Hi, I need you to start on the field robot. We've promised organic vegetable growers a solar-powered weeding robot on four wheels. It goes along a crop row by itself, finds the weeds and gives each one a small squirt of liquid. Hand weeding is eating their margin. I want the first machines in users' hands this season, and about 20 over the year. They'll change as we learn, and growers must be able to mend them with hand tools. Aim for the middle on cost: not a toy, not a tractor.

Rows are 70 cm apart and it straddles one. Plants are up to 7 cm tall when it works over them, and it must reach weeds in a 25 cm band centred on the row. It carries at least 3.5 litres. Count on 10 metres a minute while weeding, clods of 3 cm with all four wheels still driving, and a 2 m headland to turn round in. Everything runs on 12 V and averages 70 W, and it should manage two hours even on a dull day. It lives in sun, dust and the odd shower. It travels on a pickup bed of 1.8 by 1.1 m, and two people lift it on, so under 55 kg with the tank empty. Anyone nearby must be able to stop it at once, and it mustn't start again by itself.

We have a decent workshop with welding, a lathe, a mill and printers. Around us there are firms for castings, sheet work, plastics moulding and forming, machining, springs, gears, extrusions, coating and circuit boards.

## Design

**What the row and the pickup allow**

The robot straddles one row, so its wheels run in the alleys. With 158 mm wide wheels on a 794 mm track, they run from 318 to 476 mm off the row, and the next row is at 700. That makes the robot 952 mm wide. The pickup bed allows 1.8 m of length, and I want most of it for the solar panel.

Energy comes first: 70 W for two hours is 140 Wh. Two 12 V 7 Ah lead-acid batteries hold 168 Wh on the label, but at nearly 6 A I count on two thirds, about 112 Wh. The panel must add the other 28 Wh, or 14 W on a dull day. A 100 W panel of 1200 x 540 x 35 does that in a fifth of full sun, which a dull day may not give. In full sun its 5.5 A gives about 69 W at battery voltage, which roughly carries the work. A 50 W panel would give half of both. Lithium cells would cover the two hours alone, but they cost more and the mass limit doesn't force them.

The panel sets the frame: 540 mm wide and 1535 long, with a deck for weather sensor and antenna ahead of the panel. I weld it from 25 mm square S355 tube with a 1.5 mm wall. About 5.5 m at 1.1 kg/m is 6 kg. Bolted aluminium profile needs no welding, but every leg bracket would become a joint that can work loose. Here the brackets are 3 mm laser-cut cheeks, welded on.

**Keeping four wheels on clods**

A rigid frame stands on three wheels on rough ground and loses the fourth one's drive. So each wheel hangs on its own leg, 750 mm from pivot to axle and 37° from upright, with a moped damper and a softer spring. The wheel can rise 50 mm and drop 19. One wheel on a 3 cm clod twists the stance by only 7.5 mm at each corner.

With 4 litres aboard the robot weighs 48 kg. After the weight of leg and wheel, a corner needs about 37 N m at its pivot. The strut acts 0.39 m from the pivot, so that is 95 N. A spring of 4.8 mm wire with 17 coils has about 4.5 N/mm; compressed 24 mm it gives 108 N. The heavier rear corners sit a little lower, the front ones higher.

The strut's eyes have soft bushes, so the leg pivot takes all the side load. In a turn two wheels can carry nearly everything, 235 N each. With friction of 0.6 that is 141 N sideways at the ground, 0.73 m below the pivot: 103 N m. The 235 N push up 140 mm outside the leg's middle and can add 33. Over the 30 mm between the cheeks' middles, 136 N m become 4.5 kN each way, plus 2.1 kN fore and aft from the side load's 0.45 m lever lengthwise, so the pivot cheeks get a second weld bead inside.

**Turning without steering**

Steered wheels would need at least two more drives, and knuckles. Skid steering needs only torque. Driving straight at a rolling resistance of 0.15 takes 71 N, or 2.4 N m a wheel. Turning on the spot is the hard case: I estimate up to 17.6 N m at the loaded rear wheel on grass.

Each wheel has a 12 V planetary motor of 60 rpm and 3 N m, then spur gears of 18, 40 and 54 teeth. That is 3:1, so with 6 % lost the wheel gets 8.5 N m continuously. At the controller's limit of 5 A the gearbox gives 6.4 N m and the wheel 18. That is twice the gearbox's rating, for the length of a turn only, which its maker must confirm.

A motor on the wheel's axis would be simpler, but it would reach in toward the crop only 111 mm above the soil, and its shaft would carry the wheel. Through the gears the motor sits 69 mm higher, and the wheel turns on two 6001 bearings on a fixed axle. At the outer end of the leg's sleeve that axle sees 235 N x 112 mm + 141 N x 135 mm = 45 N m, or 270 MPa in 12 mm of 42CrMo4 (yield about 900, quenched and tempered; fatigue at the shoulder is still to be worked out). With the gear's push, each bearing carries well under 1 kN, less than half its static rating.

The wheels are hollow rotomoulded HDPE, 270 mm across with a 4 mm wall: light, and nothing to puncture. Rotomoulding suits 80 wheels and 20 tanks a year because its moulds see little pressure. It asks for an even wall and generous radii.

**The squirt**

A fixed row of nozzles would need many valves to hit single weeds across 25 cm. One nozzle on a small arm needs one. The arm hangs on two M8 rods with side braces, and has hobby servos for yaw, shoulder, elbow and nozzle tilt. With the tip 80 mm above the ground and the jet vertical, it reaches about 160 mm from the yaw axis. Swung 80° each way, that covers 157 mm either side of the row. At that height a dip of 10 mm in the frame would bring the tip onto a 7 cm plant. So for plants taller than 4 cm the controller must hold it 110 mm up, where it reaches 139 mm and covers 137 either side. The camera looks down 326 mm ahead of the yaw axis, which at 10 m/min gives about two seconds.

Stretched out, about 0.3 kg at 0.2 m loads the shoulder with 0.6 N m, against 0.67 continuous and 2 at stall, but the hose's drag is still to be measured and may call for a stronger servo. The tilt servo holds 80 g at 65 mm, 0.05 N m against 0.11. A ball bearing of 25 mm bore takes the arm's moment off the yaw servo, and idler pins opposite the horns support shoulder and elbow. The tilt servo's lead is cut to about 12 cm and runs close round the back of the forearm, as a longer one would hang in a loop to 40 mm above the soil, among the plants.

A 1 mm jet at 2 bar leaves at 20 m/s and passes about 1.3 ml in a tenth of a second. The pump gives 2 l/min and bypasses the rest.

**Shop choices for twenty robots**

Housings, gear covers, crosspieces and arm bodies are printed in ASA. They will change, and no injection mould pays at this number. Where a print must hold a bearing or gear in line, its seat is milled or the bearing is bedded in epoxy. Pans, battery cradles and gear plates are laser-cut 5052 sheet, bent where needed. Through bolts in the rails get steel sleeves, so the thin walls don't collapse.

**Wiring, stopping and mending**

Motor cables run inside the legs. All cables to the boards end in nine keyed, sealed sockets on the board pan's rear lip, so the clear tub round the boards carries none and comes off with four screws. Each rail has a stop button, as with one on the left only, someone on the right would have to walk round. The two are in series, so either drops the relay that feeds motors, servos, pump and valve. The right one comes in its own sealed box, and its cable crosses to the switch box under the plugs' cables. The relay holds itself in, so once dropped it stays out until someone presses start. There is no brake: the drag of the 300:1 gearing has to stop the wheels.

The frame and legs are welded and coated first. Each drive is built on its plate and bolted to its leg, then come struts, pans, tank, arm and harness. The tub closes once the boards have been tried; deck and panel go on last.

**Against the brief**

The model below has none of the changes that this list asks for, stronger gear motors and brakes among them. The answers hold up its release.

- Pickup bed: met, 1570 x 952 mm on 1800 x 1100.
- Lift: met by estimate, 44 kg dry against 55.
- Band: met on level ground, centred on the row, about 315 mm wide with the tip 80 mm up and 274 with it 110 up, against 250. If it strays over 12 mm there, the arm needs more reach.
- Plant height: met, with the nozzle's tip as the lowest point over the band, 40 mm above a 7 cm plant. Where the frame dips by more than that, the tip still brushes the tallest plants, so a height sensor must lift the arm.
- Liquid: met, about 4 litres against 3.5.
- Speed: 17 m/min unloaded against 10; to be tested on soil.
- Clods: to be tested. One clod is within the travel, but two under opposite corners double the twist to 15 mm, and the light front corners may not have that much drop left; then they need softer springs.
- Headland: it sweeps 1.75 m when it turns on the spot. On grass that is 18 N m against 17.6, too close to trust untested. In sticky soil I expect about 25 N m, so there it must turn in an arc and the 2 m is missed. To turn on the spot there with a quarter in hand, each gear motor must give 1.25 x 25 / (3 x 0.94) = 11 N m for the length of a turn, not 6.4, with gears, wiring and mass worked out again. A trial must first show that the wheels grip well enough, as 25 N m takes a push of 185 N from a wheel that carries 235.
- 12 V: met for the supply; converters make the lower voltages for servos and electronics. The 70 W average and two dull hours are to be tested; the batteries alone fall short, so larger ones may be needed.
- Stop: met from both sides as far as cutting the power goes, and it stays off, unless the relay's contact welds. A second relay in series must guard against that. Without a brake, slopes need a trial. If the robot rolls on there, its motors must get brakes that springs close when the power goes, which adds mass, length and a steady draw on the batteries while it drives. The unpowered arm also sinks, and the nozzle may touch the soil, so the shoulder needs a balance spring.
- Sun, dust and showers: the boards in the tub and the switches sit behind foam seals, with a small drain hole each. The servos, charge controller and fuse box are not, and the fan draws outside air through the vision computer's housing. Those are the weak spots, to be tested; what fails must be sealed or covered.
- Mending: met for boards, legs and drives, which unbolt.
- Row and weed finding: not shown; the software must be written and tried.
- Cost: not costed. Prices, and lead times for this season, must be asked first.

One more risk is the pump. I allow 115 g, and one with bypass and pressure switch may weigh 0.5 kg and need more room behind the rear tube, so one must be chosen and drawn in.

design.py (build123d, millimetres) builds the pieces and their assembly, and ends with product, the parts list, where each made piece names the folder of its shop programs. Its other words: bodies: what moves as one, the first standing still; joins: how the copies of a body hold; joints: a tree, each at 0 in the pose drawn; stops: copies that meet at the end of a range; loops: pins that close a linkage; couples: gears, screws, belts and cables; rolls: how it runs on the floor; springs: their two ends; cables: drawn only; order: each copy with the way it comes from, and how far; show: about six seconds of the product at work; along: threaded on before the wire is fixed; carries: the load of its use; yearly: how many are made in a year; spec: the ratings, loads, sizes and flows of such a product; drives: what moves each axis; tools: tool points with their payload. Part 1 of 5:

FILE: design.py
"""Solar weeding robot: a tube frame on four sprung swing legs with a geared motor at each wheel, and a hanging spray arm."""
from collections import namedtuple
from functools import cache
from math import acos, atan2, cos, degrees, hypot, pi, radians, sin, tan

from build123d import *


# ---------------------------------------------------------------- frame
TUBE, TUBE_WALL, TUBE_R = 25, 1.5, 2.5  # square tube of frame and legs
WIDTH, REAR, FRONT = 540, -828, 707  # x = 0 lies midway between the leg pivots
UNDER = 761  # underside of the frame
TOP, RAIL_Z, RAIL_Y = UNDER + TUBE, UNDER + TUBE / 2, (WIDTH - TUBE) / 2
SPAN = WIDTH - 2 * TUBE  # between the rails
CROSS_X = (-270, 180, 360)  # cross tubes
VENT = 4  # lets the air out of a tube while it is welded, and water later
P_CLIP_Y, P_CLIP_T, P_CLIP_W, P_CLIP_TAB = 204, 1.2, 10, 6.5  # cable clips under the cross tubes
CAMERA_X, CAMERA_W, CAMERA_H, CAMERA_SCREW, LENS_D, LENS_L = CROSS_X[1], 38, 28, 28, 20, 8  # it looks down at the row ahead of the arm
CAP, CAP_HEAD, CAP_PLUG = 29, 6, 15
CHEEK_W, CHEEK_T, CHEEK_ROOT, CHEEK_TIP = 36, 3, 39, 14  # root and tip are measured from the bolt
BEAD, BEAD_L = 3, 32  # the fillet weld along a cheek's root
SHIM_T, SHIM_H = 1.2, 12  # packs the leg cheeks out for the bush flanges
PIVOT_HOLE = 8.4
CLEAR = {2: 2.4, 2.2: 2.6, 2.9: 3.4, 3: 3.4, 4: 4.5, 4.2: 4.8, 5: 5.5, 6: 6.6, 8: 9}  # clearance holes
CRUSH_HOLE, CRUSH_BORE = {6: 10, 8: 12}, {6: 7, 8: 9}  # a sleeve in the rail takes each through bolt's pull
PILOT = {2.2: 1.7, 2.9: 2.3, 4.2: 3.3}  # for tapping screws
PITCH = {2: 0.4, 3: 0.5, 4: 0.7, 5: 0.8, 6: 1, 8: 1.25, 10: 1.5}

# ---------------------------------------------------------------- legs
PIVOT_X, PIVOT_Z = 50, 734
LEG_ANGLE, LEG, LEG_HEAD, LEG_FOOT = 37, 750, 15, 65  # from upright; pivot to axle; tube beyond each
LEG_DROP, LEG_LIFT = -2.5, 6  # swing to the strut's two stops
BOSS_D, BUSH_D, BUSH_BORE, BUSH_L, BUSH_FLANGE, BUSH_T = 18, 14, 12, 9, 20, 1
BUSH_ROOT = 1  # the largest radius under an ISO 3547 bush's flange; the boss's chamfers clear it
LEG_CABLE, LEAD_HOLE, LEAD_AT = 6, 10, (60, 725)  # the motor cable runs inside the leg
STRAP_W, STRAP_T, STRAP_APART, STRAP_REACH, STRAP_GAP = 20, 3, 100, 63, 12
CORNERS = {"front right": (1, -1), "front left": (1, 1), "rear right": (-1, -1), "rear left": (-1, 1)}

# ---------------------------------------------------------------- struts (z runs from the lower eye to the upper)
STRUT_X, STRUT_ALONG, STRUT_OFF = 516, 402, 37  # upper eye; lower eye along the leg and off its middle
EYE_R, EYE_W, EYE_REACH, EYE_NECK = 11, 22.6, 26, 18
EYE_BORE, EYE_BUSH_D = 16, 16.4  # soft bushes let the eyes tilt, so the damper's rod takes no side load
DAMPER_D, DAMPER_TOP, ROD_D = 25, 258, 10  # a moped's coil-over damper, bought sealed, with a softer spring put on
DAMPER_BORE, GUIDE_L, PISTON_H = 20, 28, 8
SPRING_D, SPRING_WIRE, SPRING_COILS, SPRING_SAG, SPRING_AT = 46, 4.8, 17, 24, 112
SEAT_D, SEAT_T, SPRING_CAP_T, SPRING_PILOT_D, SPRING_PILOT = 44, 4, 6, 35, 6


def lower_eye(swing=0):
    """x and z of a front strut's lower eye."""
    a = radians(LEG_ANGLE + swing)
    return PIVOT_X + STRUT_ALONG * sin(a) + STRUT_OFF * cos(a), PIVOT_Z - STRUT_ALONG * cos(a) + STRUT_OFF * sin(a)


def strut_length(swing=0):
    x, z = lower_eye(swing)
    return hypot(STRUT_X - x, PIVOT_Z - z)


def strut_lean(swing=0):
    x, z = lower_eye(swing)
    return degrees(atan2(STRUT_X - x, PIVOT_Z - z))


STRUT = strut_length()
REBOUND, BUMP = strut_length(LEG_DROP) - STRUT, STRUT - strut_length(LEG_LIFT)
PISTON_AT = DAMPER_TOP - GUIDE_L - REBOUND  # its upper face
SPRING_TOP = STRUT - EYE_REACH - SPRING_CAP_T
ROD_TOP, STUD_M, ROD_STUD = SPRING_TOP - SPRING_PILOT, 8, 26  # the eye clamps the spring's cap on the rod's shoulder, with thread lock
SPRING_L = SPRING_TOP - SPRING_AT
BUMPER_L = ROD_TOP - DAMPER_TOP - BUMP

# ---------------------------------------------------------------- wheel drives (z runs outward from the gear plate's back, x to the motor)
MODULE, PINION_TEETH, IDLER_TEETH, GEAR_TEETH, BACKLASH = 1.5, 18, 40, 54, 0.15  # the gears run in grease
IDLER_X = MODULE * (GEAR_TEETH + IDLER_TEETH) / 2
MOTOR_X = IDLER_X + MODULE * (IDLER_TEETH + PINION_TEETH) / 2
PLATE_T, GEAR_AT, GEAR_W, GEAR_WEB = 4, 5, 10, 4
GEAR_TOP = GEAR_AT + GEAR_W
CASE_R, CASE_NOSE_R, CASE_H, CASE_WALL = 49, 28, 29, 3
CASE_BOLTS = [(STRAP_REACH, s * STRAP_APART / 2) for s in (1, -1)]
COLLAR_SCREWS = [(MOTOR_X + 14, s * 29) for s in (1, -1)]
TAIL_SCREW = (-53, 0)
COVER_DOWELS, COVER_DOWEL_L, DOWEL_SLOT = [(MOTOR_X + 2, s * 21.5) for s in (1, -1)], 12, 0.3  # they hold the pinion's bush in line with the motor; the second has that play each way in a slot
MOTOR_D, MOTOR_GEAR, MOTOR_CAN, MOTOR_ENCODER = 36, 39.5, 57, 14  # 36 mm planetary gear motor
MOTOR_BOSS, MOTOR_PCD, SHAFT_D, SHAFT_FLAT, SHAFT_L = 22, 28, 8, 7, 20
PINION_HUB, PINION_TOP, SET_SCREW_AT = 16, 21, 18
PIN_D, PIN_SPIGOT, PIN_TOP = 12, 9, 16.3  # the idler's pin
COLLAR_D, COLLAR_L, COLLAR_EAR, SPIGOT_D, SPIGOT_L, MOTOR_CAP_END = 48, 22, 3, 43, 16, 124
CAP_SCREW_AT, CAP_RING_AT, CAP_LEAD_X, CAP_END_T, NUB_R = -27, -34, -9, 2.5, 25.7
CAP_PIN_FLOOR, CORD, RING_GROOVE, RING_SQUEEZED = 19.2, 1.5, 2, 1.25  # the floor under the cap's screw, and the cap's O-ring
CAP_PILOT_D, CAP_PILOT_L, CAP_PLAY = 44, 7.5, 0.3  # the cap's mouth is wider than the O-ring, so that the screw's hole passes clear of it
RING_LEAD, RING_LEAD_R, MOUTH_LEAD = 18, 1, 1  # the O-ring's lead-in to ISO 3601-2: its angle, the radius of its edges, and its length at the mouth
MOTOR_BACK, MOTOR_PLUG = -MOTOR_GEAR - MOTOR_CAN - MOTOR_ENCODER, (4.4, 13.4, 6)  # the plug stands behind the encoder, in line with the cap's grommet
FOAM, FOAM_FITTED = 2, 1.4  # the seals of gear covers, switch box and tub
BEARING_D, BEARING_BORE, BEARING_W = 28, 12, 8  # 6001
BEARING_SEAT = BEARING_D - 0.02  # N7, as the outer rings turn
SPACER_L, HUB_D, HUB_SEAL_D, HUB_PILOT, HUB_BORE, HUB_SHOULDER, HUB_END = 14, 44, 50, 33, 25, 58, 143
GEAR_SCREW_R, BLOCK_SCREW_R, HUB_THREAD, HUB_DRILL = 20.5, 18, 10, 13
HUB_WAIST, DOWEL_D, DOWEL_L, DOWEL_TURN = (32, 72, 126), 4, 16, 40  # two dowels drive the hub block
SEAL_D, SEAL_W, SEAL_AT = 62, 7, 19  # shaft seal 50 x 62 x 7
INNER_BEARING_AT, OUTER_BEARING_AT = PLATE_T + SPACER_L, HUB_END - BEARING_W
DRIVE_OUT = TUBE / 2 + STRAP_T + STRAP_GAP  # from the leg's middle to the gear plate
SLEEVE_L, AXLE_D, AXLE_STUD = DRIVE_OUT + TUBE / 2 + STRAP_T, 15, 16
BLOCK_L, BLOCK_W, BLOCK_H, BLOCK_R, BLOCK_SINK = 62, 42, 24, 9, 5
OUTER_SPACER_L, BLOCK_SEAT = BLOCK_H + 1, 18  # the block's screws seat at this height
WHEEL_R, WHEEL_W, WHEEL_AT, WHEEL_WALL, WHEEL_PLAY, POCKET_PLAY = 135, 158, 112, 4, 0.3, 0.7
RUBBER, RUBBER_FITTED = 3, 2.5  # behind each wheel and under each battery, to take up their scatter
NOTCHES, NOTCH_FLOOR, NOTCH_SLOPE = 12, 127, 12  # tread notches a side; floor at their inner end, its slope in degrees
NOTCH = [(16, -11), (88, -12), (88, 27), (16, 11)]  # across the tread, round it
WHEEL_CLOCK = (-8, 3, 1, -5)

# ---------------------------------------------------------------- panel, deck and weather shield
PANEL_L, PANEL_H, PANEL_LIP, LAMINATE_AT, LAMINATE_T = 1200, 35, 10, 29, 4.5
PANEL_X = REAR + PANEL_L / 2
PANEL_SCREW_X = (-690, 150)
FLUTE_W, FLUTE_AT = 7, (3.5, 14, 24.5)
CELL, CELL_PITCH, CELL_CORNER, CELL_COLUMNS, CELL_ROWS = 124, 128, 9, 9, 4
DECK_T, DECK_L = 3, FRONT - REAR - PANEL_L - 1
DECK_X = FRONT - DECK_L / 2
DECK_SCREW_X, DECK_SCREW_Y = (460, 622), 60  # along the rails; in the front tube
DECK_SCREWS = [(x, s * RAIL_Y) for x in DECK_SCREW_X for s in (-1, 1)] + [(FRONT - TUBE / 2, s * DECK_SCREW_Y) for s in (-1, 1)]
DECK_POSTS = [(470, -30), (510, -150), (552, 45)]  # they stand on the board pan
SHIELD_X, TIER_D, TIER_TOP_D, TIER_H, TIER_WALL, TIER_HOLE = 640, 140, 116, 28, 2, 48
TIE_R, TIE_L, SENSOR_L, SENSOR_W, SENSOR_SCREW, SENSOR_PLUG = 40, 100, 64, 18, 28, -10
HOLDER_L, HOLDER_W, HOLDER_H, HOLDER_T = 52, 46, 24, 3

# ---------------------------------------------------------------- pans between the rails
PAN_T, PAN_R, PAN_LIP, PAN_L, TAB_W, TAB_H = 2, 2, 16, 476, 30, 22
PAN_BREAK = 0.3  # outlines and windows are deburred for hands and cables
PAN_Z = TOP - 2 * PAN_T  # underside of the three that hang their load
Pan = namedtuple("Pan", "x z width tabs way bolt holes windows bulkhead", defaults=(False,))  # way: tabs down (-1) or up (1)

TANK_X, TANK_Y, TANK_R, TANK_WALL = -648, -189, 85, 4
TANK_BASE, TANK_END, TANK_WAIST, TANK_DRAFT = 12, -245, -106, 1  # along its axis, from the foot ring's seat
TANK_FLAT, TANK_KEY = 4, 40  # it lies against its pan on two flats, and the land between them stands in a window
TANK_Z = PAN_Z - TANK_R + TANK_FLAT
OUTLET, OUTLET_D = (24, -36), 16
FILLER_D, NECK_D, NECK_WALL, NECK_IN, NECK_SPACER = 40, 32, 1.5, 10, 12  # a tube leads under the left rail to a mouth in the open; the tank takes 4.2 l
NECK_KNEE, NECK_R, NECK_ANGLE, NECK_END = 230, 56, 45, 72  # from the tank to the bend's corner, and on to the mouth
FILLER = (0, UNDER - NECK_SPACER - P_CLIP_T - NECK_D / 2 - TANK_Z)
NECK_CLIP_X = TANK_X + NECK_D / 2 + P_CLIP_TAB
DIMPLE_R, DIMPLE_OUT, DIMPLE_DEPTH = 40, 76, 7
LOBE_TURN, RIB_ENDS = -12, ((16, 8, 1.5), (56, 20, 5))  # the base's four ribs; each end's place, radius and height
SEAM_W, SEAM_H, SEAM_ENDS = 1.5, 0.6, (-52, 28)  # across the base, between the ribs
RING_D, RING_FROM, RING_TO, RING_LIP = 184, -18, 16, 3
HOOP_AT, HOOP_WIRE, HOOP_LEG, HOOP_THREAD, HOOP_HOLE = (-49, -163), 4.5, 95, 20, 6
HOOP_R = TANK_R - TANK_DRAFT * (HOOP_AT[0] - TANK_WAIST) / -TANK_WAIST + HOOP_WIRE / 2
PUMP_SCREW_Y = (-80, -140)

BATTERY_X, BATTERY_Y, BATTERY = 52, 115, (151, 65, 94)
PLUS_BLADE, MINUS_BLADE = (60, -22), (60, 22)  # both batteries lie the same way round
CRADLE_T, CRADLE_FLANGE, CRADLE_LIP, CRADLE_PLAY, CRADLE_SCREW = 1.5, 20, 22, 0.5, (87, 20)
CRADLE_H = BATTERY[2] + RUBBER_FITTED
CRADLE_SCREWS = [(sx * CRADLE_SCREW[0], side * BATTERY_Y + sy * CRADLE_SCREW[1]) for side in (-1, 1) for sx in (-1, 1) for sy in (-1, 1)]
Unit = namedtuple("Unit", "length width height apart y", defaults=(0,))  # a bought case with an ear at each end, its holes that far apart
CHARGER, FUSE_BOX, BUS_BAR, RELAY = Unit(102, 67, 22, 111.5), Unit(66, 36, 33, 76, 58), Unit(74, 22, 19, 86, -58), Unit(51, 34, 31, 60)
UNIT_X, UNIT_EAR = -18, 3
UNIT_SCREWS = [(UNIT_X + s * unit.apart / 2, unit.y) for unit in (CHARGER, FUSE_BOX, BUS_BAR) for s in (-1, 1)]
CONVERTER = Unit(63, 58, 20, 74, 62)  # the servos' supply, under the hanger pan
CONVERTER_SCREWS = [(s * CONVERTER.apart / 2, CONVERTER.y) for s in (-1, 1)]
SWITCH_X, SWITCH_L, SWITCH_H, SWITCH_T, SWITCH_SCREW, SWITCH_DROP = 310, 244, 88, 2, 65, 45
RELAY_AT, FUSE_AT, ISOLATOR_AT, START_AT, STOP_AT, SWITCH_HOLE, FUSE_HOLE = -76, -26, 4, 42, 86, 22.3, 15
RELAY_SCREWS = [(RELAY_AT + s * RELAY.apart / 2, SWITCH_DROP) for s in (-1, 1)]
BOX_L, BOX_H, BOX_DEEP, BOX_WALL, BOX_R, BOX_INSET = 236, 62, 68, 3, 6, 6.5  # shuts in the switches' backs
BOX_SCREWS = [(sx * (BOX_L / 2 - BOX_INSET), SWITCH_DROP + sy * (BOX_H / 2 - BOX_INSET)) for sx in (-1, 1) for sy in (-1, 1)]
GLAND_M, GLAND_H, GLAND_THREAD, GLANDS = 20, 27, 9, [(x, SWITCH_DROP) for x in (-93, -55, -17)]
SIDE_STOP, SIDE_GLAND = Unit(72, 72, 50, 88, 26), 46  # the right rail's stop button: its box hangs from two ears, and its gland passes under the rail

TUB_X, TUB_L, TUB_W, TUB_H, TUB_FLANGE, TUB_WALL, TUB_DRAFT, TUB_R = 496, 220, 336, 66, 20, 2, 5, 20
TUB_MIDDLE, TUB_DRAIN, TUB_REBATE = -14, 3, 5  # of the bowl as it is formed, before its rear end is cut off; the rebate takes the foam
TUB_SCREWS = [(x, s * 181) for x in (-76, 64) for s in (-1, 1)]
BULKHEAD_X, BULKHEAD_W, BULKHEAD_H = -104, 352, 70  # the board pan's rear lip shuts the tub and carries all sockets, so no cable hangs on the tub
BULKHEAD_R, BULKHEAD_RELIEF = 6, 1  # its lower corners, which a hand passes on the way to the plugs; beside it the floor ends that short of the bend
TUB_OPEN = BULKHEAD_X + PAN_T + PAN_R
SOCKET_Z, SOCKET_PITCH, SOCKET_BACK, PLUG_L = -26, 36, 12, 50
PLUG_CABLE = 4  # the thinnest cable that an SP13 plug grips and seals
Socket = namedtuple("Socket", "size poles amps")  # each kind has its own number of poles, so no plug goes into the wrong one
LEG_SOCKET = Socket(13, 6, 5)
SOCKETS = {"front right": LEG_SOCKET, "rear right": LEG_SOCKET, "arm": Socket(13, 7, 5), "pump": Socket(13, 2, 13), "weather": Socket(13, 5, 5),
           "computer": Socket(13, 4, 5), "power": Socket(21, 3, 30), "rear left": LEG_SOCKET, "front left": LEG_SOCKET}
SOCKET_Y = {name: SOCKET_PITCH * (k - len(SOCKETS) // 2) for k, name in enumerate(SOCKETS)}
BOARD_T, BOARD_INSET, STANDOFF_L, STANDOFF_D, CLINCH_D = 1.6, 4.5, 10, 4.2, 5.4
CONTROLLER, DRIVER, DRIVER_Y, BOARDS_X = (130, 100), (110, 70), 108, 5

DRIVER_PLUGS = {"supply": (-49, 0), "motor 1": (-49, 17), "motor 2": (-49, -17), "signals": (44, 0), "encoder 1": (30, 27), "encoder 2": (30, -27)}
CONTROLLER_PLUGS = {"supply": (-59, 0), "pump": (-59, 32), "computer": (-59, -32), "right driver": (30, 42), "left driver": (30, -42),
                    "arm": (-14, 43), "weather": (-14, -44)}


def board_holes(size, y=0):
    return [(sx * (size[0] / 2 - BOARD_INSET), y + sy * (size[1] / 2 - BOARD_INSET)) for sx in (-1, 1) for sy in (-1, 1)]


BOARD_SCREWS = board_holes(CONTROLLER) + board_holes(DRIVER, -DRIVER_Y) + board_holes(DRIVER, DRIVER_Y)

# ---------------------------------------------------------------- hanger and arm
ARM_X, HANGER_APART, HANGER_ROD, HANGER_FOOT = -146, 130, 430, 367
BAR_L, UPPER_BAR_W, UPPER_BAR_H, UPPER_BAR_Z, LOWER_BAR_W, LOWER_BAR_H, LOWER_BAR_Z = 175, 34, 44, 556, 46, 40, 382
BRACE_WIRE, BRACE_Y, BRACE_Z, BRACE_IN, BRACE_STUB, BRACE_STEM, BRACE_R, BRACE_THREAD = 5.4, 115, 586, 2, 26, 46, 10, 24
BRACE_TOP, LOOM_CLIP = PAN_Z + 12, (47, -110)  # the clip for the arm's cables
BAR_CLIP_X = 22  # the screw under the upper crosspiece
HOUSING_X, HOUSING_Y, HOUSING, HOUSING_WALL = 12, -8, (36, 120, 75), 2.5  # of the vision computer, from the yaw axis
LID_SCREWS = [(sy * (HOUSING[1] / 2 - 5), HOUSING[2] / 2 + sz * (HOUSING[2] / 2 - 5)) for sy in (-1, 1) for sz in (-1, 1)]
PORTS_Y, PORT = (-6, 22), (16, 20)
COMPUTER_Y, COMPUTER_Z, COMPUTER_POST = 6, 38, 5
COMPUTER_SCREWS = [(COMPUTER_Y + 10 + sy * 29, COMPUTER_Z + sz * 24.5) for sy in (-1, 1) for sz in (-1, 1)]  # Raspberry Pi, 58 x 49
PORT_LEADS = ([(4, 0)], [(3, -4), (4, 4)])  # diameter and place of the cables in each port's grommet
AIR_SLOT, AIR_SLOTS_Y = (22, 3), (-48, -42, -36, -30, -24, 36, 42, 48)  # the fan's air leaves through the floor, beside the crosspiece
FAN, FAN_T, FAN_HOLES = 50, 10, 40
FILTER_T = 2  # between fan and lid
SERVO_L, SERVO_W, SERVO_AXIS, SERVO_UP, SERVO_DOWN, SERVO_EAR = 40.4, 20, 10.1, 10, 26.7, 2.5  # standard hobby servo
SERVO_HOLES = [(x, y) for x in (-34.85, 14.65) for y in (-5, 5)]
BOOT_L, BOOT_W, BOOT_AT, BOOT_SLOT = 3, 4.4, 4 - SERVO_DOWN, 4.8  # the rubber boot of a servo's lead, and the slot that lets it down into a pocket
HORN_D, HORN_TOP, HORN_T, HORN_R = 20, 16.6, 4, 7  # 25-tooth metal disc horn, M3 on 14
MICRO_L, MICRO_W, MICRO_AXIS, MICRO_UP, MICRO_DOWN, MICRO_HORN_TOP, MICRO_HORN_R = 22.8, 12.2, 6.1, 6.8, 15.9, 14.3, 4.2  # micro servo
MICRO_HOLES = [(-19.2, 0), (8.6, 0)]
NEST_NEAR, NEST_FAR, NEST_W, NEST_DEPTH = 19, 39, 28, 32.5  # the block that a pitch servo sits in
YAW_BEARING, YAW_BORE, YAW_BEARING_W, YAW_HOUSING_H, YAW_HUB_H = 37, 25, 7, 27, 15  # 6805
YAW_SCREWS = [(x, y) for x in (-18, 38) for y in (-17, 17)]
TABLE_T, TABLE_TIP, SHOULDER_OUT, SHOULDER_DOWN = 6, 102, 55, 50
LINK, LINK_SLOPE, LINK_R, LINK_W, LINK_T, LINK_GAP, LINK_POSTS = 140, 11, 16, 24, 3, 50, (55, 85)
IDLER_PIN, IDLER_BUSH = 4, 5.5
FOREARM_LEAN, FOREARM_KNEE, FOREARM_W, FOREARM_T, WRIST = 20, 100, 22, 16, (-129, -47)
REDUCER_AT, REDUCER_D, PLUG_AT = -85, 9, -54
VALVE_SCREWS, NOZZLE_OUT, NOZZLE_FROM, NOZZLE_L, VALVE_W, TILT_LINK_T = [(44, 18), (56, 18)], 88, -22, 48, 24, 3
TIP_L, JET, JET_L, JET_BORE, JET_STUD, LANCE_TAP, LANCE_DRILL = 9, 1, 3, 2.5, 12, 14, 28  # a solid stream from 1 mm
PORT_M, PORT_PITCH, PORT_DEPTH, PACKING, PACKING_FITTED = 10, 1, 9, 1.5, 1.2  # the valve's ISO 9974 M10 x 1 port; the rubber washers

TANK_PAN = Pan(TANK_X, PAN_Z, 208, (-68, 68), -1, 6,
               [(s * HOOP_R, TANK_Y - z, HOOP_HOLE) for z in HOOP_AT for s in (-1, 1)],
               [(0, TANK_Y - (RING_FROM + RING_TO) / 2, 90, RING_TO - RING_FROM + 0.6), (0, TANK_Y - TANK_WAIST, 58, TANK_KEY + 0.6), (0, 150, 140, 120)])
HANGER_PAN = Pan(ARM_X, PAN_Z, 168, (-58, 16), -1, 8,
                 [(s * HANGER_APART / 2, 0, CLEAR[8]) for s in (-1, 1)] + [(0, s * BRACE_Y, CLEAR[6]) for s in (-1, 1)] + [(*LOOM_CLIP, PILOT[4.2])]
                 + [(x, y, CLINCH_D) for x, y in CONVERTER_SCREWS], [])
BATTERY_PAN = Pan(BATTERY_X, PAN_Z, 204, (-65, 65), -1, 6,
                  [(x, y, CLINCH_D) for x, y in CRADLE_SCREWS + UNIT_SCREWS], [(60, 0, 26, 290)])
BOARD_PAN = Pan(TUB_X, UNDER + 1, -2 * BULKHEAD_X, (-70, 70), 1, 4.2,
                [(x, y, CLINCH_D) for x, y in TUB_SCREWS] + [(BOARDS_X + x, y, STANDOFF_D) for x, y in BOARD_SCREWS] + [(x - TUB_X, y, CLEAR[4]) for x, y in DECK_POSTS], [], True)
DECK_POST_L = TOP - BOARD_PAN.z - PAN_T


# ================================================================ features that many pieces share
CUT = Mode.SUBTRACT
Turned = namedtuple("Turned", "outside inside grooves inner_grooves threads", defaults=((), (), (), ()))


def polar(r, count, start=0, about=(0, 0)):
    return [(about[0] + r * cos(radians(start + 360 * k / count)), about[1] + r * sin(radians(start + 360 * k / count))) for k in range(count)]


def block(x0, x1, y0, y1, z0, z1, mode=Mode.ADD):
    with Locations(((x0 + x1) / 2, (y0 + y1) / 2, (z0 + z1) / 2)):
        Box(abs(x1 - x0), abs(y1 - y0), abs(z1 - z0), mode=mode)


def pegs(d, z0, z1, spots=((0, 0),), mode=Mode.ADD):
    with Locations(*[(x, y, (z0 + z1) / 2) for x, y in spots]):
        Cylinder(d / 2, abs(z1 - z0), mode=mode)


def holes(d, z0, z1, spots=((0, 0),)):
    pegs(d, z0, z1, spots, CUT)


def stub(d, at, way, length, mode=Mode.ADD):
    """A cylinder that starts at a point and runs along a direction."""
    with Locations(Plane(at, z_dir=way).location):
        Cylinder(d / 2, length, align=(Align.CENTER, Align.CENTER, Align.MIN), mode=mode)


def blind_hole(d, at, way, depth):
    """With the drill's point beyond its depth."""
    stub(d, at, way, depth, CUT)
    with Locations(Plane(Vector(at) + Vector(way) * depth, z_dir=way).location):
        Cone(d / 2, 0, 0.3 * d, align=(Align.CENTER, Align.CENTER, Align.MIN), mode=CUT)


def tapped_hole(m, at, way, thread, depth):
    stub(m, at, way, thread, CUT)
    blind_hole(round(m - PITCH[m], 1), at, way, depth)


def seats(d, z0, z1, spots=((0, 0),), lead=0.5):
    """Bores that run up from z0, with a lead-in chamfer there."""
    holes(d, z0, z1, spots)
    with Locations(*[(x, y, z0 + lead) for x, y in spots]):
        Cone(d / 2 + lead, d / 2 - lead, 2 * lead, mode=CUT)


def polygon(points, plane=Plane.XY):
    with BuildSketch(plane) as sketch:
        with BuildLine():
            Polyline(*points, close=True)
        make_face()
    return sketch.sketch


def stepped(start, *steps, ends=(0.4, 0.4), bore=False):
    """(diameter, z) along a shaft or a bore of steps (diameter, up to z), with a chamfer at each end."""
    points, lead = [], 2 if bore else -2
    for d, z in steps:
        points += [(d, points[-1][1] if points else start), (d, z)]
    (d0, z0), (d1, z1) = points[0], points[-1]
    first = [(d0 + lead * ends[0], z0), (d0, z0 + ends[0])] if ends[0] else [(d0, z0)]
    last = [(d1, z1 - ends[1]), (d1 + lead * ends[1], z1)] if ends[1] else [(d1, z1)]
    return first + points[1:-1] + last


def turn(shape):
    """Revolves a turned piece's half section, and cuts its grooves (diameter, from, to)."""
    inside = shape.inside or [(0, shape.outside[0][1]), (0, shape.outside[-1][1])]
    revolve(polygon([(d / 2, z) for d, z in [*shape.outside, *inside[::-1]]], Plane.XZ), Axis.Z)
    for d, z0, z1 in shape.grooves:
        revolve(polygon([(d / 2, z0), (d, z0), (d, z1), (d / 2, z1)], Plane.XZ), Axis.Z, mode=CUT)
    for d, z0, z1 in shape.inner_grooves:
        holes(d, z0, z1)


def square_tube(z0, z1):
    with BuildSketch(Plane.XY.offset(z0)) as section:
        RectangleRounded(TUBE, TUBE, TUBE_R)
        RectangleRounded(TUBE - 2 * TUBE_WALL, TUBE - 2 * TUBE_WALL, TUBE_R - TUBE_WALL, mode=CUT)
    extrude(section.sketch, amount=z1 - z0)


def drill_tube(rows):
    """Holes (d, z along the tube, the face's normal, through both walls or one)."""
    for d, z, face, both in rows:
        stub(d, Vector(face) * TUBE / 2 + Vector(0, 0, z), -Vector(face), TUBE if both else TUBE / 2, CUT)


def strip(points, thickness, radius, plane):
    """The section of bent sheet whose middle runs through points, with that inside radius."""
    with BuildSketch(plane) as section:
        with BuildLine():
            FilletPolyline(*points, radius=radius + thickness / 2)
        trace(line_width=thickness)
    return section.sketch


def gear_outline(teeth, z):
    """Involute teeth of 20 degrees, one of them on +x."""
    pitch, angle = MODULE * teeth / 2, radians(20)
    base, tip, root = pitch * cos(angle), pitch + MODULE, pitch - 1.25 * MODULE
    involute = lambda r: tan(acos(min(base / r, 1))) - acos(min(base / r, 1))
    half = lambda r: (pi * MODULE / 2 - BACKLASH) / (2 * pitch) + involute(pitch) - involute(r)
    low = root + 0.3 * MODULE
    flank = [(root, half(low) + 0.2 * MODULE / root)] + [(r, half(r)) for r in (low + (tip - low) * k / 4 for k in range(5))]
    with BuildSketch(Plane.XY.offset(z)) as sketch:
        with BuildLine():
            for k in range(teeth):
                at = lambda r, a: (r * cos(a + 2 * pi * k / teeth), r * sin(a + 2 * pi * k / teeth))
                Spline(*[at(r, -a) for r, a in flank])
                Line(at(tip, -half(tip)), at(tip, half(tip)))
                Spline(*[at(r, a) for r, a in flank[::-1]])
                Line(at(*flank[0]), at(root, 2 * pi / teeth - flank[0][1]))
        make_face()
    return sketch.sketch


def pear(r0, r1, apart, z=0):
    """Two circles on the x axis, and the room between their tangents."""
    s = (r0 - r1) / apart
    c = (1 - s * s) ** 0.5
    with BuildSketch(Plane.XY.offset(z)) as sketch:
        with BuildLine():
            ThreePointArc((r0 * s, r0 * c), (-r0, 0), (r0 * s, -r0 * c))
            Line((r0 * s, -r0 * c), (apart + r1 * s, -r1 * c))
            ThreePointArc((apart + r1 * s, -r1 * c), (apart + r1, 0), (apart + r1 * s, r1 * c))
            Line((apart + r1 * s, r1 * c), (r0 * s, r0 * c))
        make_face()
    return sketch.sketch


def slot(a, b, width, z=0):
    """A round-ended bar from a to b."""
    with BuildSketch(Plane.XY.offset(z)) as sketch:
        with Locations(((a[0] + b[0]) / 2, (a[1] + b[1]) / 2)):
            SlotCenterToCenter(hypot(b[0] - a[0], b[1] - a[1]), width, rotation=degrees(atan2(b[1] - a[1], b[0] - a[0])))
    return sketch.sketch


def rounded(length, width, r, z=0, at=(0, 0)):
    with BuildSketch(Plane.XY.offset(z)) as sketch:
        with Locations(at):
            RectangleRounded(length, width, r)
    return sketch.sketch


def hexagon(flats, z=0):
    with BuildSketch(Plane.XY.offset(z)) as sketch:
        RegularPolygon(flats / 2, 6, major_radius=False)
    return sketch.sketch


# ================================================================ frame (a tube lies along its own z)
def rail_holes(side):
    """A rail's z is the robot's x, its y points up and its x to the left."""
    up, out, inward = (0, 1, 0), (side, 0, 0), (-side, 0, 0)
    bolts = [(pan.bolt, pan.x + x, inward) for pan in (TANK_PAN, HANGER_PAN, BATTERY_PAN) for x in pan.tabs] + [(6, x, up) for x in PANEL_SCREW_X]
    rows = [row for m, x, face in bolts for row in ((CRUSH_BORE[m], x, face, True), (CRUSH_HOLE[m], x, face, False))]
    rows += [(PILOT[4.2], BOARD_PAN.x + x, inward, False) for x in BOARD_PAN.tabs]
    rows += [(PILOT[4.2], x, up, False) for x in DECK_SCREW_X] + [(VENT, REAR + 2 * TUBE, (0, -1, 0), False)]
    left_only = [(PILOT[4.2], SWITCH_X + s * SWITCH_SCREW, out, False) for s in (-1, 1)] + [(PILOT[4.2], NECK_CLIP_X, (0, -1, 0), False)]
    right_only = [(PILOT[4.2], SWITCH_X + s * SIDE_STOP.apart / 2, out, False) for s in (-1, 1)]
    return rows + (left_only if side > 0 else right_only)


END_TUBE_HOLES = [(PILOT[4.2], y, (1, 0, 0), False) for y in PUMP_SCREW_Y] + [(PILOT[4.2], s * DECK_SCREW_Y, (0, 1, 0), False) for s in (-1, 1)]  # those without a screw are vents
CROSS_TUBE_HOLES = [(VENT, SPAN / 4, (0, -1, 0), False)] + [(PILOT[4.2], s * y, (0, -1, 0), False) for y in (CAMERA_SCREW, P_CLIP_Y) for s in (-1, 1)]
LEG_HOLES = [(BOSS_D, z, (0, 1, 0), True) for z in (0, LEG)] + [(LEAD_HOLE, z, (1, 0, 0), False) for z in LEAD_AT] + [(VENT, LEG + LEG_FOOT - CAP_PLUG - VENT, (-1, 0, 0), False)]


@cache
def make_right_rail():
    with BuildPart() as rail:
        square_tube(REAR + TUBE, FRONT - TUBE)
        drill_tube(rail_holes(-1))
    return rail.part


@cache
def make_left_rail():
    with BuildPart() as rail:
        square_tube(REAR + TUBE, FRONT - TUBE)
        drill_tube(rail_holes(1))
    return rail.part


@cache
def make_end_tube():
    with BuildPart() as tube:
        square_tube(-WIDTH / 2, WIDTH / 2)
        drill_tube(END_TUBE_HOLES)
    return tube.part


@cache
def make_cross_tube():
    with BuildPart() as tube:
        square_tube(-SPAN / 2, SPAN / 2)
        drill_tube(CROSS_TUBE_HOLES)
    return tube.part


@cache
def make_cheek():
    with BuildPart() as cheek:
        extrude(rounded(CHEEK_ROOT + CHEEK_TIP, CHEEK_W, 2, at=((CHEEK_ROOT - CHEEK_TIP) / 2, 0)), amount=CHEEK_T)
        holes(PIVOT_HOLE, 0, CHEEK_T)
    return cheek.part


@cache
def weld_bead():
    with BuildPart() as bead:
        stub(2 * BEAD, (CHEEK_ROOT, -BEAD_L / 2, 0), (0, 1, 0), BEAD_L)
        fillet(bead.edges().filter_by(GeomType.CIRCLE), BEAD / 2)
        block(CHEEK_ROOT, CHEEK_ROOT + BEAD, -BEAD_L, BEAD_L, 0, BEAD, Mode.INTERSECT)
    return bead.part


@cache
def make_cheek_shim():
    with BuildPart() as shim:
        extrude(rounded(SHIM_H, CHEEK_W, 2, at=(CHEEK_ROOT - SHIM_H / 2, 0)), amount=SHIM_T)
    return shim.part


RAIL_SLEEVE, HANGER_SLEEVE = (Turned(stepped(0, (CRUSH_HOLE[m] - 0.1, TUBE - TUBE_WALL), ends=(0.3, 0.3)), stepped(0, (CRUSH_BORE[m], TUBE - TUBE_WALL), ends=(0, 0))) for m in (6, 8))


@cache
def make_rail_sleeve():
    with BuildPart() as sleeve:
        turn(RAIL_SLEEVE)
    return sleeve.part


@cache
def make_hanger_sleeve():
    with BuildPart() as sleeve:
        turn(HANGER_SLEEVE)
    return sleeve.part


@cache
def make_tube_cap():
    plug = TUBE - 2 * TUBE_WALL - 0.3  # with room for the sealant that holds it
    with BuildPart() as cap:
        extrude(rounded(CAP, CAP, 3), amount=CAP_HEAD)
        chamfer(cap.faces().sort_by(Axis.Z)[-1].edges(), 0.8)
        extrude(rounded(plug, plug, 1.5), amount=-CAP_PLUG)
        chamfer(cap.faces().sort_by(Axis.Z)[0].edges(), 0.8)
        extrude(rounded(plug - 4, plug - 4, 1), amount=-CAP_PLUG, mode=CUT)
    return cap.part


# ================================================================ legs
PIVOT_BOSS = Turned(stepped(-TUBE / 2, (BOSS_D - 0.1, TUBE / 2)), stepped(-TUBE / 2, (BUSH_D, TUBE / 2), ends=(BUSH_ROOT, BUSH_ROOT), bore=True))
AXLE_SLEEVE = Turned(stepped(-SLEEVE_L / 2, (BOSS_D - 0.1, SLEEVE_L / 2)), stepped(-SLEEVE_L / 2, (BEARING_BORE, SLEEVE_L / 2), bore=True))


def bolt_sleeve(gap):
    """The bolt clamps it between two cheeks, and the bushes run on it"""
    half = (gap - 0.1) / 2
    return Turned(stepped(-half, (BUSH_BORE - 0.05, half)), stepped(-half, (8.2, half), ends=(0, 0)))


PIVOT_SLEEVE, EYE_SLEEVE = bolt_sleeve(TUBE + 2 * SHIM_T), bolt_sleeve(TUBE)


@cache
def make_leg_tube():
    with BuildPart() as leg:
        square_tube(-LEG_HEAD, LEG + LEG_FOOT)
        drill_tube(LEG_HOLES)
    return leg.part


@cache
def make_pivot_boss():
    with BuildPart() as boss:
        turn(PIVOT_BOSS)
    return boss.part


@cache
def make_axle_sleeve():
    with BuildPart() as sleeve:
        turn(AXLE_SLEEVE)
    return sleeve.part


@cache
def make_pivot_sleeve():
    with BuildPart() as sleeve:
        turn(PIVOT_SLEEVE)
    return sleeve.part


@cache
def make_eye_sleeve():
    with BuildPart() as sleeve:
        turn(EYE_SLEEVE)
    return sleeve.part


@cache
def make_case_strap():
    with BuildPart() as strap:
        extrude(slot((0, 0), (STRAP_REACH, 0), STRAP_W), amount=STRAP_T)
        block(-STRAP_W / 2, 0, -STRAP_W / 2, STRAP_W / 2, 0, STRAP_T)
        holes(CLEAR[5], 0, STRAP_T, [(STRAP_REACH, 0)])
    return strap.part


# ================================================================ struts
def damper_eye(z):
    stub(2 * EYE_R, (-EYE_W / 2, 0, z), (1, 0, 0), EYE_W)
    stub(EYE_BORE, (-EYE_W / 2, 0, z), (1, 0, 0), EYE_W, CUT)


@cache
def damper_body():
    """Of its inside only the room for the piston's stroke is drawn"""
    ledge = SPRING_AT - SEAT_T
    with BuildPart() as body:
        turn(Turned(stepped(0, (EYE_NECK, EYE_REACH), (DAMPER_D, ledge - 2), (DAMPER_D + 4, ledge), (DAMPER_D, DAMPER_TOP), ends=(0, 1))))
        damper_eye(0)
        holes(DAMPER_BORE, PISTON_AT - PISTON_H - BUMP - BUMPER_L, DAMPER_TOP - GUIDE_L)
        holes(ROD_D + 0.05, PISTON_AT, DAMPER_TOP)
    return body.part


@cache
def damper_rod():
    with BuildPart() as rod:
        turn(Turned(stepped(PISTON_AT - PISTON_H, (DAMPER_BORE - 0.1, PISTON_AT), (ROD_D, ROD_TOP), (STUD_M, ROD_TOP + ROD_STUD))))
    return rod.part


@cache
def spring_seat():
    with BuildPart() as seat:
        turn(Turned(stepped(-SEAT_T, (SEAT_D, 0), (SPRING_PILOT_D, SPRING_PILOT), ends=(0.4, 1)), stepped(-SEAT_T, (DAMPER_D + 0.2, SPRING_PILOT), bore=True)))
    return seat.part


@cache
def spring_cap():
    with BuildPart() as cap:
        turn(Turned(stepped(-SPRING_PILOT, (SPRING_PILOT_D, 0), (SEAT_D, SPRING_CAP_T), ends=(1, 2.5)), stepped(-SPRING_PILOT, (STUD_M + 0.2, SPRING_CAP_T), ends=(0, 0))))
    return cap.part


@cache
def top_eye():
    """Screwing it down loads the spring."""
    with BuildPart() as eye:
        pegs(EYE_NECK, STRUT - EYE_REACH, STRUT)
        damper_eye(STRUT)
        holes(STUD_M, STRUT - EYE_REACH, ROD_TOP + ROD_STUD + 2)
    return eye.part


@cache
def make_strut_spring():
    with BuildPart() as spring:
        pegs(SPRING_D, 0, SPRING_L)
        holes(SPRING_D - 2 * SPRING_WIRE, 0, SPRING_L)
    return spring.part


# ================================================================ wheel drives
def tip_diameter(teeth):
    return MODULE * (teeth + 2)


JOURNAL_TOP, BUSH_SEAT = CASE_H - 2, (PINION_TOP + 0.5 + BUSH_T, CASE_H - 1)
PINION = Turned(stepped(GEAR_AT, (tip_diameter(PINION_TEETH), GEAR_TOP), (PINION_HUB, PINION_TOP), (BUSH_BORE - 0.1, JOURNAL_TOP), ends=(0, 0.5)),
                stepped(GEAR_AT, (2 * SHAFT_FLAT - SHAFT_D, JOURNAL_TOP), ends=(1.4, 0), bore=True))  # the pilot hole for the broach
PINION_FLAT = SHAFT_FLAT - SHAFT_D / 2 + 0.03  # the D-shaped bore drives, and the set screw takes up its play
IDLER = Turned(stepped(PLATE_T + 0.1, (20, GEAR_AT), (tip_diameter(IDLER_TEETH), GEAR_TOP), (20, PIN_TOP - 0.2), ends=(0, 0)),
               stepped(PLATE_T + 0.1, (BUSH_D, PIN_TOP - 0.2), bore=True))
IDLER_PIN_SHAPE = Turned(stepped(0.5, (PIN_SPIGOT - 0.02, PLATE_T), (PIN_D - 0.1, PIN_TOP), (PIN_D + 5, PIN_TOP + 2.5)), stepped(0.5, (5, PIN_TOP + 2.5), ends=(0, 0)))
WHEEL_GEAR = Turned(stepped(GEAR_AT, (tip_diameter(GEAR_TEETH), GEAR_TOP), ends=(0, 0)), stepped(GEAR_AT, (66, GEAR_TOP - GEAR_WEB), (HUB_PILOT, GEAR_TOP), bore=True))
HUB = Turned(stepped(GEAR_TOP - GEAR_WEB + 0.5, (HUB_PILOT - 0.03, GEAR_TOP), (HUB_SEAL_D, HUB_SHOULDER - 1.5), ends=(0.4, 0))
             + [(HUB_SEAL_D - 1.5, HUB_SHOULDER)] + stepped(HUB_SHOULDER, (HUB_D, HUB_END), ends=(0, 0.8)),
             stepped(GEAR_TOP - GEAR_WEB + 0.5, (BEARING_SEAT, INNER_BEARING_AT + BEARING_W), (HUB_BORE, OUTER_BEARING_AT - 0.2), (BEARING_SEAT, HUB_END), bore=True),
             [HUB_WAIST])
AXLE_INNER, AXLE_OUTER = 1 - SLEEVE_L, HUB_END + OUTER_SPACER_L - 1  # the studs' shoulders
AXLE = Turned(stepped(AXLE_INNER - AXLE_STUD, (10, AXLE_INNER), (BEARING_BORE - 0.05, INNER_BEARING_AT - 1), (BEARING_BORE, INNER_BEARING_AT + BEARING_W),
                      (AXLE_D, OUTER_BEARING_AT), (BEARING_BORE, AXLE_OUTER), (10, AXLE_OUTER + AXLE_STUD), ends=(1, 1)), (),
              [(7.8, AXLE_INNER - 2.5, AXLE_INNER), (7.8, AXLE_OUTER, AXLE_OUTER + 2.5)], (),
              [(10, AXLE_INNER - AXLE_STUD, AXLE_INNER - 2.5), (10, AXLE_OUTER + AXLE_STUD, AXLE_OUTER + 2.5)])
INNER_SPACER, OUTER_SPACER = (Turned(stepped(0, (16, length)), stepped(0, (BEARING_BORE + 0.2, length), ends=(0, 0))) for length in (SPACER_L, OUTER_SPACER_L))
MOTOR_SCREWS = polar(MOTOR_PCD / 2, 4, 45, (MOTOR_X, 0))
GEAR_SCREWS, BLOCK_SCREWS, BLOCK_DOWELS = polar(GEAR_SCREW_R, 3), polar(BLOCK_SCREW_R, 2), polar(BLOCK_SCREW_R, 2, DOWEL_TURN)
SINK_D = 6.8  # for an ISO 10642 M3 head


def case_ears(z, height):
    for x, y in CASE_BOLTS:
        extrude(slot((x, y / 2), (x, y), 16, z), amount=height)
    for x, y in COLLAR_SCREWS:
        extrude(slot((MOTOR_X, 0), (x, y), 10, z), amount=height)
    extrude(slot((0, 0), TAIL_SCREW, 10, z), amount=height)


@cache
def make_gear_plate():
    with BuildPart() as plate:
        extrude(pear(CASE_R, CASE_NOSE_R, MOTOR_X), amount=PLATE_T)
        case_ears(0, PLATE_T)
        holes(BEARING_BORE, 0, PLATE_T)
        holes(PIN_SPIGOT, 0, PLATE_T, [(IDLER_X, 0)])
        holes(MOTOR_BOSS, 0, PLATE_T, [(MOTOR_X, 0)])
        holes(DOWEL_D, 0, PLATE_T, COVER_DOWELS)
        holes(CLEAR[5], 0, PLATE_T, CASE_BOLTS)
        holes(CLEAR[2.9], 0, PLATE_T, [*COLLAR_SCREWS, TAIL_SCREW])
        with Locations(*[(x, y, PLATE_T) for x, y in MOTOR_SCREWS]):
            CounterSinkHole(CLEAR[3] / 2, SINK_D / 2, PLATE_T, 90)
    return plate.part


@cache
def make_gear_cover():
    ceiling = CASE_H - CASE_WALL
    with BuildPart() as cover:
        extrude(pear(CASE_R, CASE_NOSE_R, MOTOR_X, PLATE_T), amount=CASE_H - PLATE_T)
        case_ears(PLATE_T, CASE_H - PLATE_T)
        extrude(pear(CASE_R - CASE_WALL, CASE_NOSE_R - CASE_WALL, MOTOR_X, PLATE_T), amount=ceiling - PLATE_T, mode=CUT)
        pegs(2.5 * DOWEL_D, PLATE_T, ceiling, COVER_DOWELS)
        extrude(pear(CASE_R, CASE_NOSE_R, MOTOR_X, PLATE_T), amount=FOAM_FITTED, mode=CUT)  # the ears seat, and the wall squeezes the foam
        seats(DOWEL_D, PLATE_T + FOAM_FITTED, COVER_DOWEL_L + 2, COVER_DOWELS)
        x, y = COVER_DOWELS[1]
        extrude(slot((x, y - DOWEL_SLOT), (x, y + DOWEL_SLOT), DOWEL_D, PLATE_T), amount=COVER_DOWEL_L + 2 - PLATE_T, mode=CUT)
        pegs(SEAL_D + 8, SEAL_AT, ceiling)
        seats(SEAL_D, SEAL_AT, SEAL_AT + SEAL_W, lead=1)
        holes(HUB_SEAL_D + 3, SEAL_AT, CASE_H)
        pegs(BUSH_FLANGE + 2, BUSH_SEAT[0], ceiling, [(MOTOR_X, 0)])
        seats(BUSH_D, *BUSH_SEAT, [(MOTOR_X, 0)])
        holes(6, PLATE_T, PLATE_T + 11, CASE_BOLTS)  # M5 heat-set inserts
        holes(PILOT[2.9], PLATE_T, PLATE_T + 14, [*COLLAR_SCREWS, TAIL_SCREW])
    return cover.part


@cache
def make_pinion():
    with BuildPart() as pinion:
        turn(PINION)
        pegs(tip_diameter(PINION_TEETH) + 1, GEAR_AT, GEAR_TOP, mode=CUT)
        extrude(gear_outline(PINION_TEETH, GEAR_AT), amount=GEAR_W)
        revolve(polygon([(0, GEAR_AT), *[(d / 2, z) for d, z in PINION.inside], (0, JOURNAL_TOP)], Plane.XZ), Axis.Z, mode=CUT)
        with BuildSketch(Plane.XY.offset(GEAR_AT)):
            Circle(SHAFT_D / 2)
            split(bisect_by=Plane.YZ.offset(PINION_FLAT), keep=Keep.BOTTOM)
        extrude(amount=JOURNAL_TOP - GEAR_AT, mode=CUT)
        stub(4, (0, 0, SET_SCREW_AT), (1, 0, 0), PINION_HUB, CUT)  # M4, onto the shaft's flat
    return pinion.part


def cut_teeth(teeth):
    """Takes the tooth gaps out of a turned blank."""
    with BuildSketch(Plane.XY.offset(GEAR_AT)) as gaps:
        Circle(tip_diameter(teeth) / 2 + 1)
        add(gear_outline(teeth, 0), mode=CUT)
    extrude(gaps.sketch, amount=GEAR_W, mode=CUT)


@cache
def make_idler():
    with BuildPart() as idler:
        turn(IDLER)
        cut_teeth(IDLER_TEETH)
    return idler.part


@cache
def make_idler_pin():
    with BuildPart() as pin:
        turn(IDLER_PIN_SHAPE)
    return pin.part


@cache
def make_wheel_gear():
    with BuildPart() as gear:
        turn(WHEEL_GEAR)
        cut_teeth(GEAR_TEETH)
        holes(CLEAR[4], GEAR_AT, GEAR_TOP, GEAR_SCREWS)
    return gear.part


@cache
def make_wheel_hub():
    with BuildPart() as hub:
        turn(HUB)
        for x, y in GEAR_SCREWS:
            tapped_hole(4, (x, y, GEAR_TOP), (0, 0, 1), HUB_THREAD, HUB_DRILL)
        for x, y in BLOCK_SCREWS:
            tapped_hole(4, (x, y, HUB_END), (0, 0, -1), HUB_THREAD, HUB_DRILL)
        for x, y in BLOCK_DOWELS:
            blind_hole(DOWEL_D + 0.1, (x, y, HUB_END), (0, 0, -1), DOWEL_L / 2)
    return hub.part


@cache
def make_axle():
    with BuildPart() as axle:
        turn(AXLE)
    return axle.part


@cache
def make_inner_spacer():
    with BuildPart() as spacer:
        turn(INNER_SPACER)
    return spacer.part


@cache
def make_outer_spacer():
    with BuildPart() as spacer:
        turn(OUTER_SPACER)
    return spacer.part


@cache
def make_hub_block():
    with BuildPart() as driver:
        extrude(rounded(BLOCK_L, BLOCK_W, BLOCK_R), amount=BLOCK_H)
        chamfer(driver.edges().filter_by(Plane.XY), 0.8)
        holes(18, 0, BLOCK_H)
        with Locations((0, 0, 2)):
            Cone(BEARING_D / 2 - 1.5, 8.5, 4, mode=CUT)  # clears the bearing's inner ring
        holes(CLEAR[4], 0, BLOCK_H, BLOCK_SCREWS)
        holes(8, BLOCK_SEAT, BLOCK_H, BLOCK_SCREWS)
        holes(DOWEL_D + 0.25, 0, DOWEL_L / 2 + 0.5, BLOCK_DOWELS)
    return driver.part

@cache
def make_motor_collar():
    end, step = -COLLAR_L - SPIGOT_L, -COLLAR_L - CAP_PILOT_L
    ears = [(x - MOTOR_X, y) for x, y in COLLAR_SCREWS]
    with BuildPart() as collar:
        turn(Turned(stepped(end, (SPIGOT_D, step), ends=(0.8, 0)) + stepped(step + 0.5, (CAP_PILOT_D, -COLLAR_L), (COLLAR_D, 0), ends=(0, 0)), (),
                    [(SPIGOT_D + CAP_PLAY - 2 * RING_SQUEEZED, CAP_RING_AT - RING_GROOVE / 2, CAP_RING_AT + RING_GROOVE / 2)]))
        for ear in ears:
            extrude(slot((0, 0), ear, 10), amount=-COLLAR_EAR)
        holes(MOTOR_D + 0.6, end, 0)
        holes(CLEAR[2.9], -COLLAR_EAR, 0, ears)
        stub(CLEAR[3], (CAP_PIN_FLOOR, 0, CAP_SCREW_AT), (1, 0, 0), 5, CUT)  # blind, for the end of the cap's screw
    return collar.part


@cache
def make_motor_cap():
    bore, mouth, slope = (SPIGOT_D + CAP_PLAY) / 2, (CAP_PILOT_D + CAP_PLAY) / 2, tan(radians(RING_LEAD))
    floor, step = CAP_END_T - MOTOR_CAP_END, -COLLAR_L - CAP_PILOT_L
    with BuildPart() as cap:
        turn(Turned(stepped(-MOTOR_CAP_END, (COLLAR_D, -COLLAR_L), ends=(2, 0))))
        stub(8, (0, 0, CAP_SCREW_AT), (1, 0, 0), NUB_R)
        with BuildSketch(Plane.XZ) as room:  # the O-ring goes in with silicone grease
            Polygon((0, floor), (bore, floor), (bore, step - (mouth - bore) / slope), (mouth, step), (mouth, -COLLAR_L - MOUTH_LEAD),
                    (mouth + MOUTH_LEAD * slope, -COLLAR_L), (0, -COLLAR_L), align=None)
            fillet(room.vertices().sort_by(Axis.Y)[2:-2], RING_LEAD_R)
        revolve(axis=Axis.Z, mode=CUT)
        stub(4, (0, 0, CAP_SCREW_AT), (1, 0, 0), NUB_R, CUT)  # M3 heat-set insert
        holes(LEAD_HOLE, -MOTOR_CAP_END, CAP_END_T - MOTOR_CAP_END, [(CAP_LEAD_X, 0)])
    return cap.part


# ---------------------------------------------------------------- the hollow wheel (z = 0 in the middle of its tread)
POCKET_AT, WHEEL_BACK = HUB_END - WHEEL_AT, HUB_SHOULDER - WHEEL_AT + RUBBER_FITTED
DISH_AT, WHEEL_BORE = POCKET_AT + BLOCK_SINK, HUB_D + 2 * WHEEL_PLAY


def wheel_section():
    half, rib = WHEEL_W / 2, WHEEL_R - 2
    with BuildSketch() as section:
        with BuildLine():
            ThreePointArc((rib - 9, -60), (rib, 0), (rib - 9, 60))  # crown
            for s in (1, -1):
                ThreePointArc((rib - 9, s * 60), (112, s * (half - 4.5)), (90, s * half))  # shoulder and side wall
                ThreePointArc((90, s * half), (83, s * (half - 1.8)), (78, s * (half - 6)))
            Polyline((78, half - 6), (73, half - 7), (70, half - 15), (65, half - 16), (62, half - 23))  # the rim's two steps
            ThreePointArc((62, half - 23), (54, DISH_AT + 7), (41, DISH_AT))  # dish
            Polyline((41, DISH_AT), (WHEEL_BORE / 2, DISH_AT), (WHEEL_BORE / 2, WHEEL_BACK), (66, WHEEL_BACK), (78, 6 - half))
        make_face()
    return section.sketch


def inside_of(section, wall):
    """A section of lines and arcs, made smaller by a wall."""
    inner = offset(section, -wall)
    with BuildSketch() as room:
        with BuildLine():
            for edge in inner.edges():
                if edge.geom_type == GeomType.CIRCLE:
                    ThreePointArc(edge @ 0, edge @ 0.5, edge @ 1)
                else:
                    Line(edge @ 0, edge @ 1)
        make_face()
    return room.sketch


def notch(side, inset):
    """What one tread notch takes away: a flat floor with flanks at 45 degrees."""
    slope = radians(NOTCH_SLOPE)
    floor = Plane((NOTCH_FLOOR, 0, side * NOTCH[0][0]), x_dir=(-sin(slope), 0, side * cos(slope)), z_dir=(cos(slope), 0, side * sin(slope)))
    outline = polygon([(a - NOTCH[0][0], -side * t) for a, t in NOTCH]).face()
    levels = [floor.offset(h - inset) * offset(outline, h + 0.01 + inset * tan(pi / 8), kind=Kind.INTERSECTION, mode=Mode.PRIVATE).face() for h in (0, 9)]
    return Solid.make_loft([level.outer_wire() for level in levels], ruled=True)


@cache
def wheel_body(inset=0):
    """The wheel as a solid, or with an inset the room inside it."""
    section = inside_of(wheel_section(), inset) if inset else wheel_section()
    notches = [Rot(0, 0, 360 * (k + (side < 0) / 2) / NOTCHES) * cutter for side in (1, -1) for cutter in [notch(side, inset)] for k in range(NOTCHES)]
    with BuildPart(mode=Mode.PRIVATE) as pocket:
        grow = 2 * (POCKET_PLAY + inset)
        extrude(rounded(BLOCK_L + grow, BLOCK_W + grow, BLOCK_R + grow / 2, POCKET_AT - inset), amount=BLOCK_SINK + 2 * inset + 1)
        if inset:
            fillet(pocket.faces().sort_by(Axis.Z)[0].edges(), inset)
    with BuildPart() as body:
        revolve(Plane.XZ * section, Axis.Z)
        crest, foot = (WHEEL_R - 1.2 * inset, 1.5 - 0.3 * inset), (WHEEL_R - 3 - inset, 3.5)
        revolve(polygon([(foot[0], -foot[1]), (crest[0], -crest[1]), crest, foot], Plane.XZ), Axis.Z)  # middle rib
        add([*notches, pocket.part], mode=CUT)
    return body.part


@cache
def make_wheel():
    skin, room = wheel_body(), wheel_body(WHEEL_WALL)
    with BuildPart() as wheel:
        add(skin)
        add(room, mode=CUT)
    return wheel.part


# ================================================================ pans: channels with a tab at each bolt
def tab_hole_z(pan):
    return RAIL_Z - pan.z


def break_cut_edges():
    """Both edges of each face that the laser has cut so far."""
    through = lambda edge: abs(edge.length - PAN_T) < 0.01
    cut_faces = faces().filter_by(lambda face: any(map(through, face.edges())))
    chamfer([edge for edge in cut_faces.edges() if not through(edge)], PAN_BREAK)


def pan_body(pan):
    mid, edge, across = PAN_T / 2, (pan.width - PAN_T) / 2, (SPAN - PAN_T) / 2
    tab_end = TAB_H if pan.way > 0 else PAN_T - TAB_H
    rear = [(TUB_OPEN + BULKHEAD_RELIEF, mid)] if pan.bulkhead else [(-edge, PAN_LIP), (-edge, mid)]
    extrude(strip([*rear, (edge, mid), (edge, PAN_LIP)], PAN_T, PAN_R, Plane.XZ), amount=PAN_L / 2, both=True)
    if pan.bulkhead:
        extrude(strip([(-edge, -BULKHEAD_H), (-edge, mid), (0, mid)], PAN_T, PAN_R, Plane.XZ), amount=BULKHEAD_W / 2, both=True)
        fillet(edges().filter_by(Axis.X).group_by(Axis.Z)[0], BULKHEAD_R)
    for x in pan.tabs:
        extrude(strip([(-across, tab_end), (-across, mid), (across, mid), (across, tab_end)], PAN_T, PAN_R, Plane.YZ.offset(x)), amount=TAB_W / 2, both=True)
    for x, y, length, width in pan.windows:
        extrude(rounded(length, width, 3, at=(x, y)), amount=PAN_T, mode=CUT)
    break_cut_edges()  # the holes stay square, as clinch nuts need them
    for name, socket in SOCKETS.items() if pan.bulkhead else ():
        stub(socket.size + 0.2, (BULKHEAD_X, SOCKET_Y[name], SOCKET_Z), (1, 0, 0), PAN_T, CUT)
    for x in pan.tabs:
        for s in (-1, 1):
            stub(CLEAR[pan.bolt], (x, s * SPAN / 2, tab_hole_z(pan)), (0, -s, 0), PAN_T + 1, CUT)
    for x, y, d in pan.holes:
        holes(d, 0, PAN_T, [(x, y)])


@cache
def make_tank_pan():
    with BuildPart() as pan:
        pan_body(TANK_PAN)
    return pan.part


@cache
def make_hanger_pan():
    with BuildPart() as pan:
        pan_body(HANGER_PAN)
    return pan.part


@cache
def make_battery_pan():
    with BuildPart() as pan:
        pan_body(BATTERY_PAN)
    return pan.part


@cache
def make_board_pan():
    with BuildPart() as pan:
        pan_body(BOARD_PAN)
    return pan.part


CRADLE_X, CRADLE_Y = ((size + CRADLE_T) / 2 + CRADLE_PLAY for size in BATTERY[:2])  # to the middle of the sheet
CRADLE_WALL_W, CRADLE_LIP_W = BATTERY[1] - 4, BATTERY[0] - 4
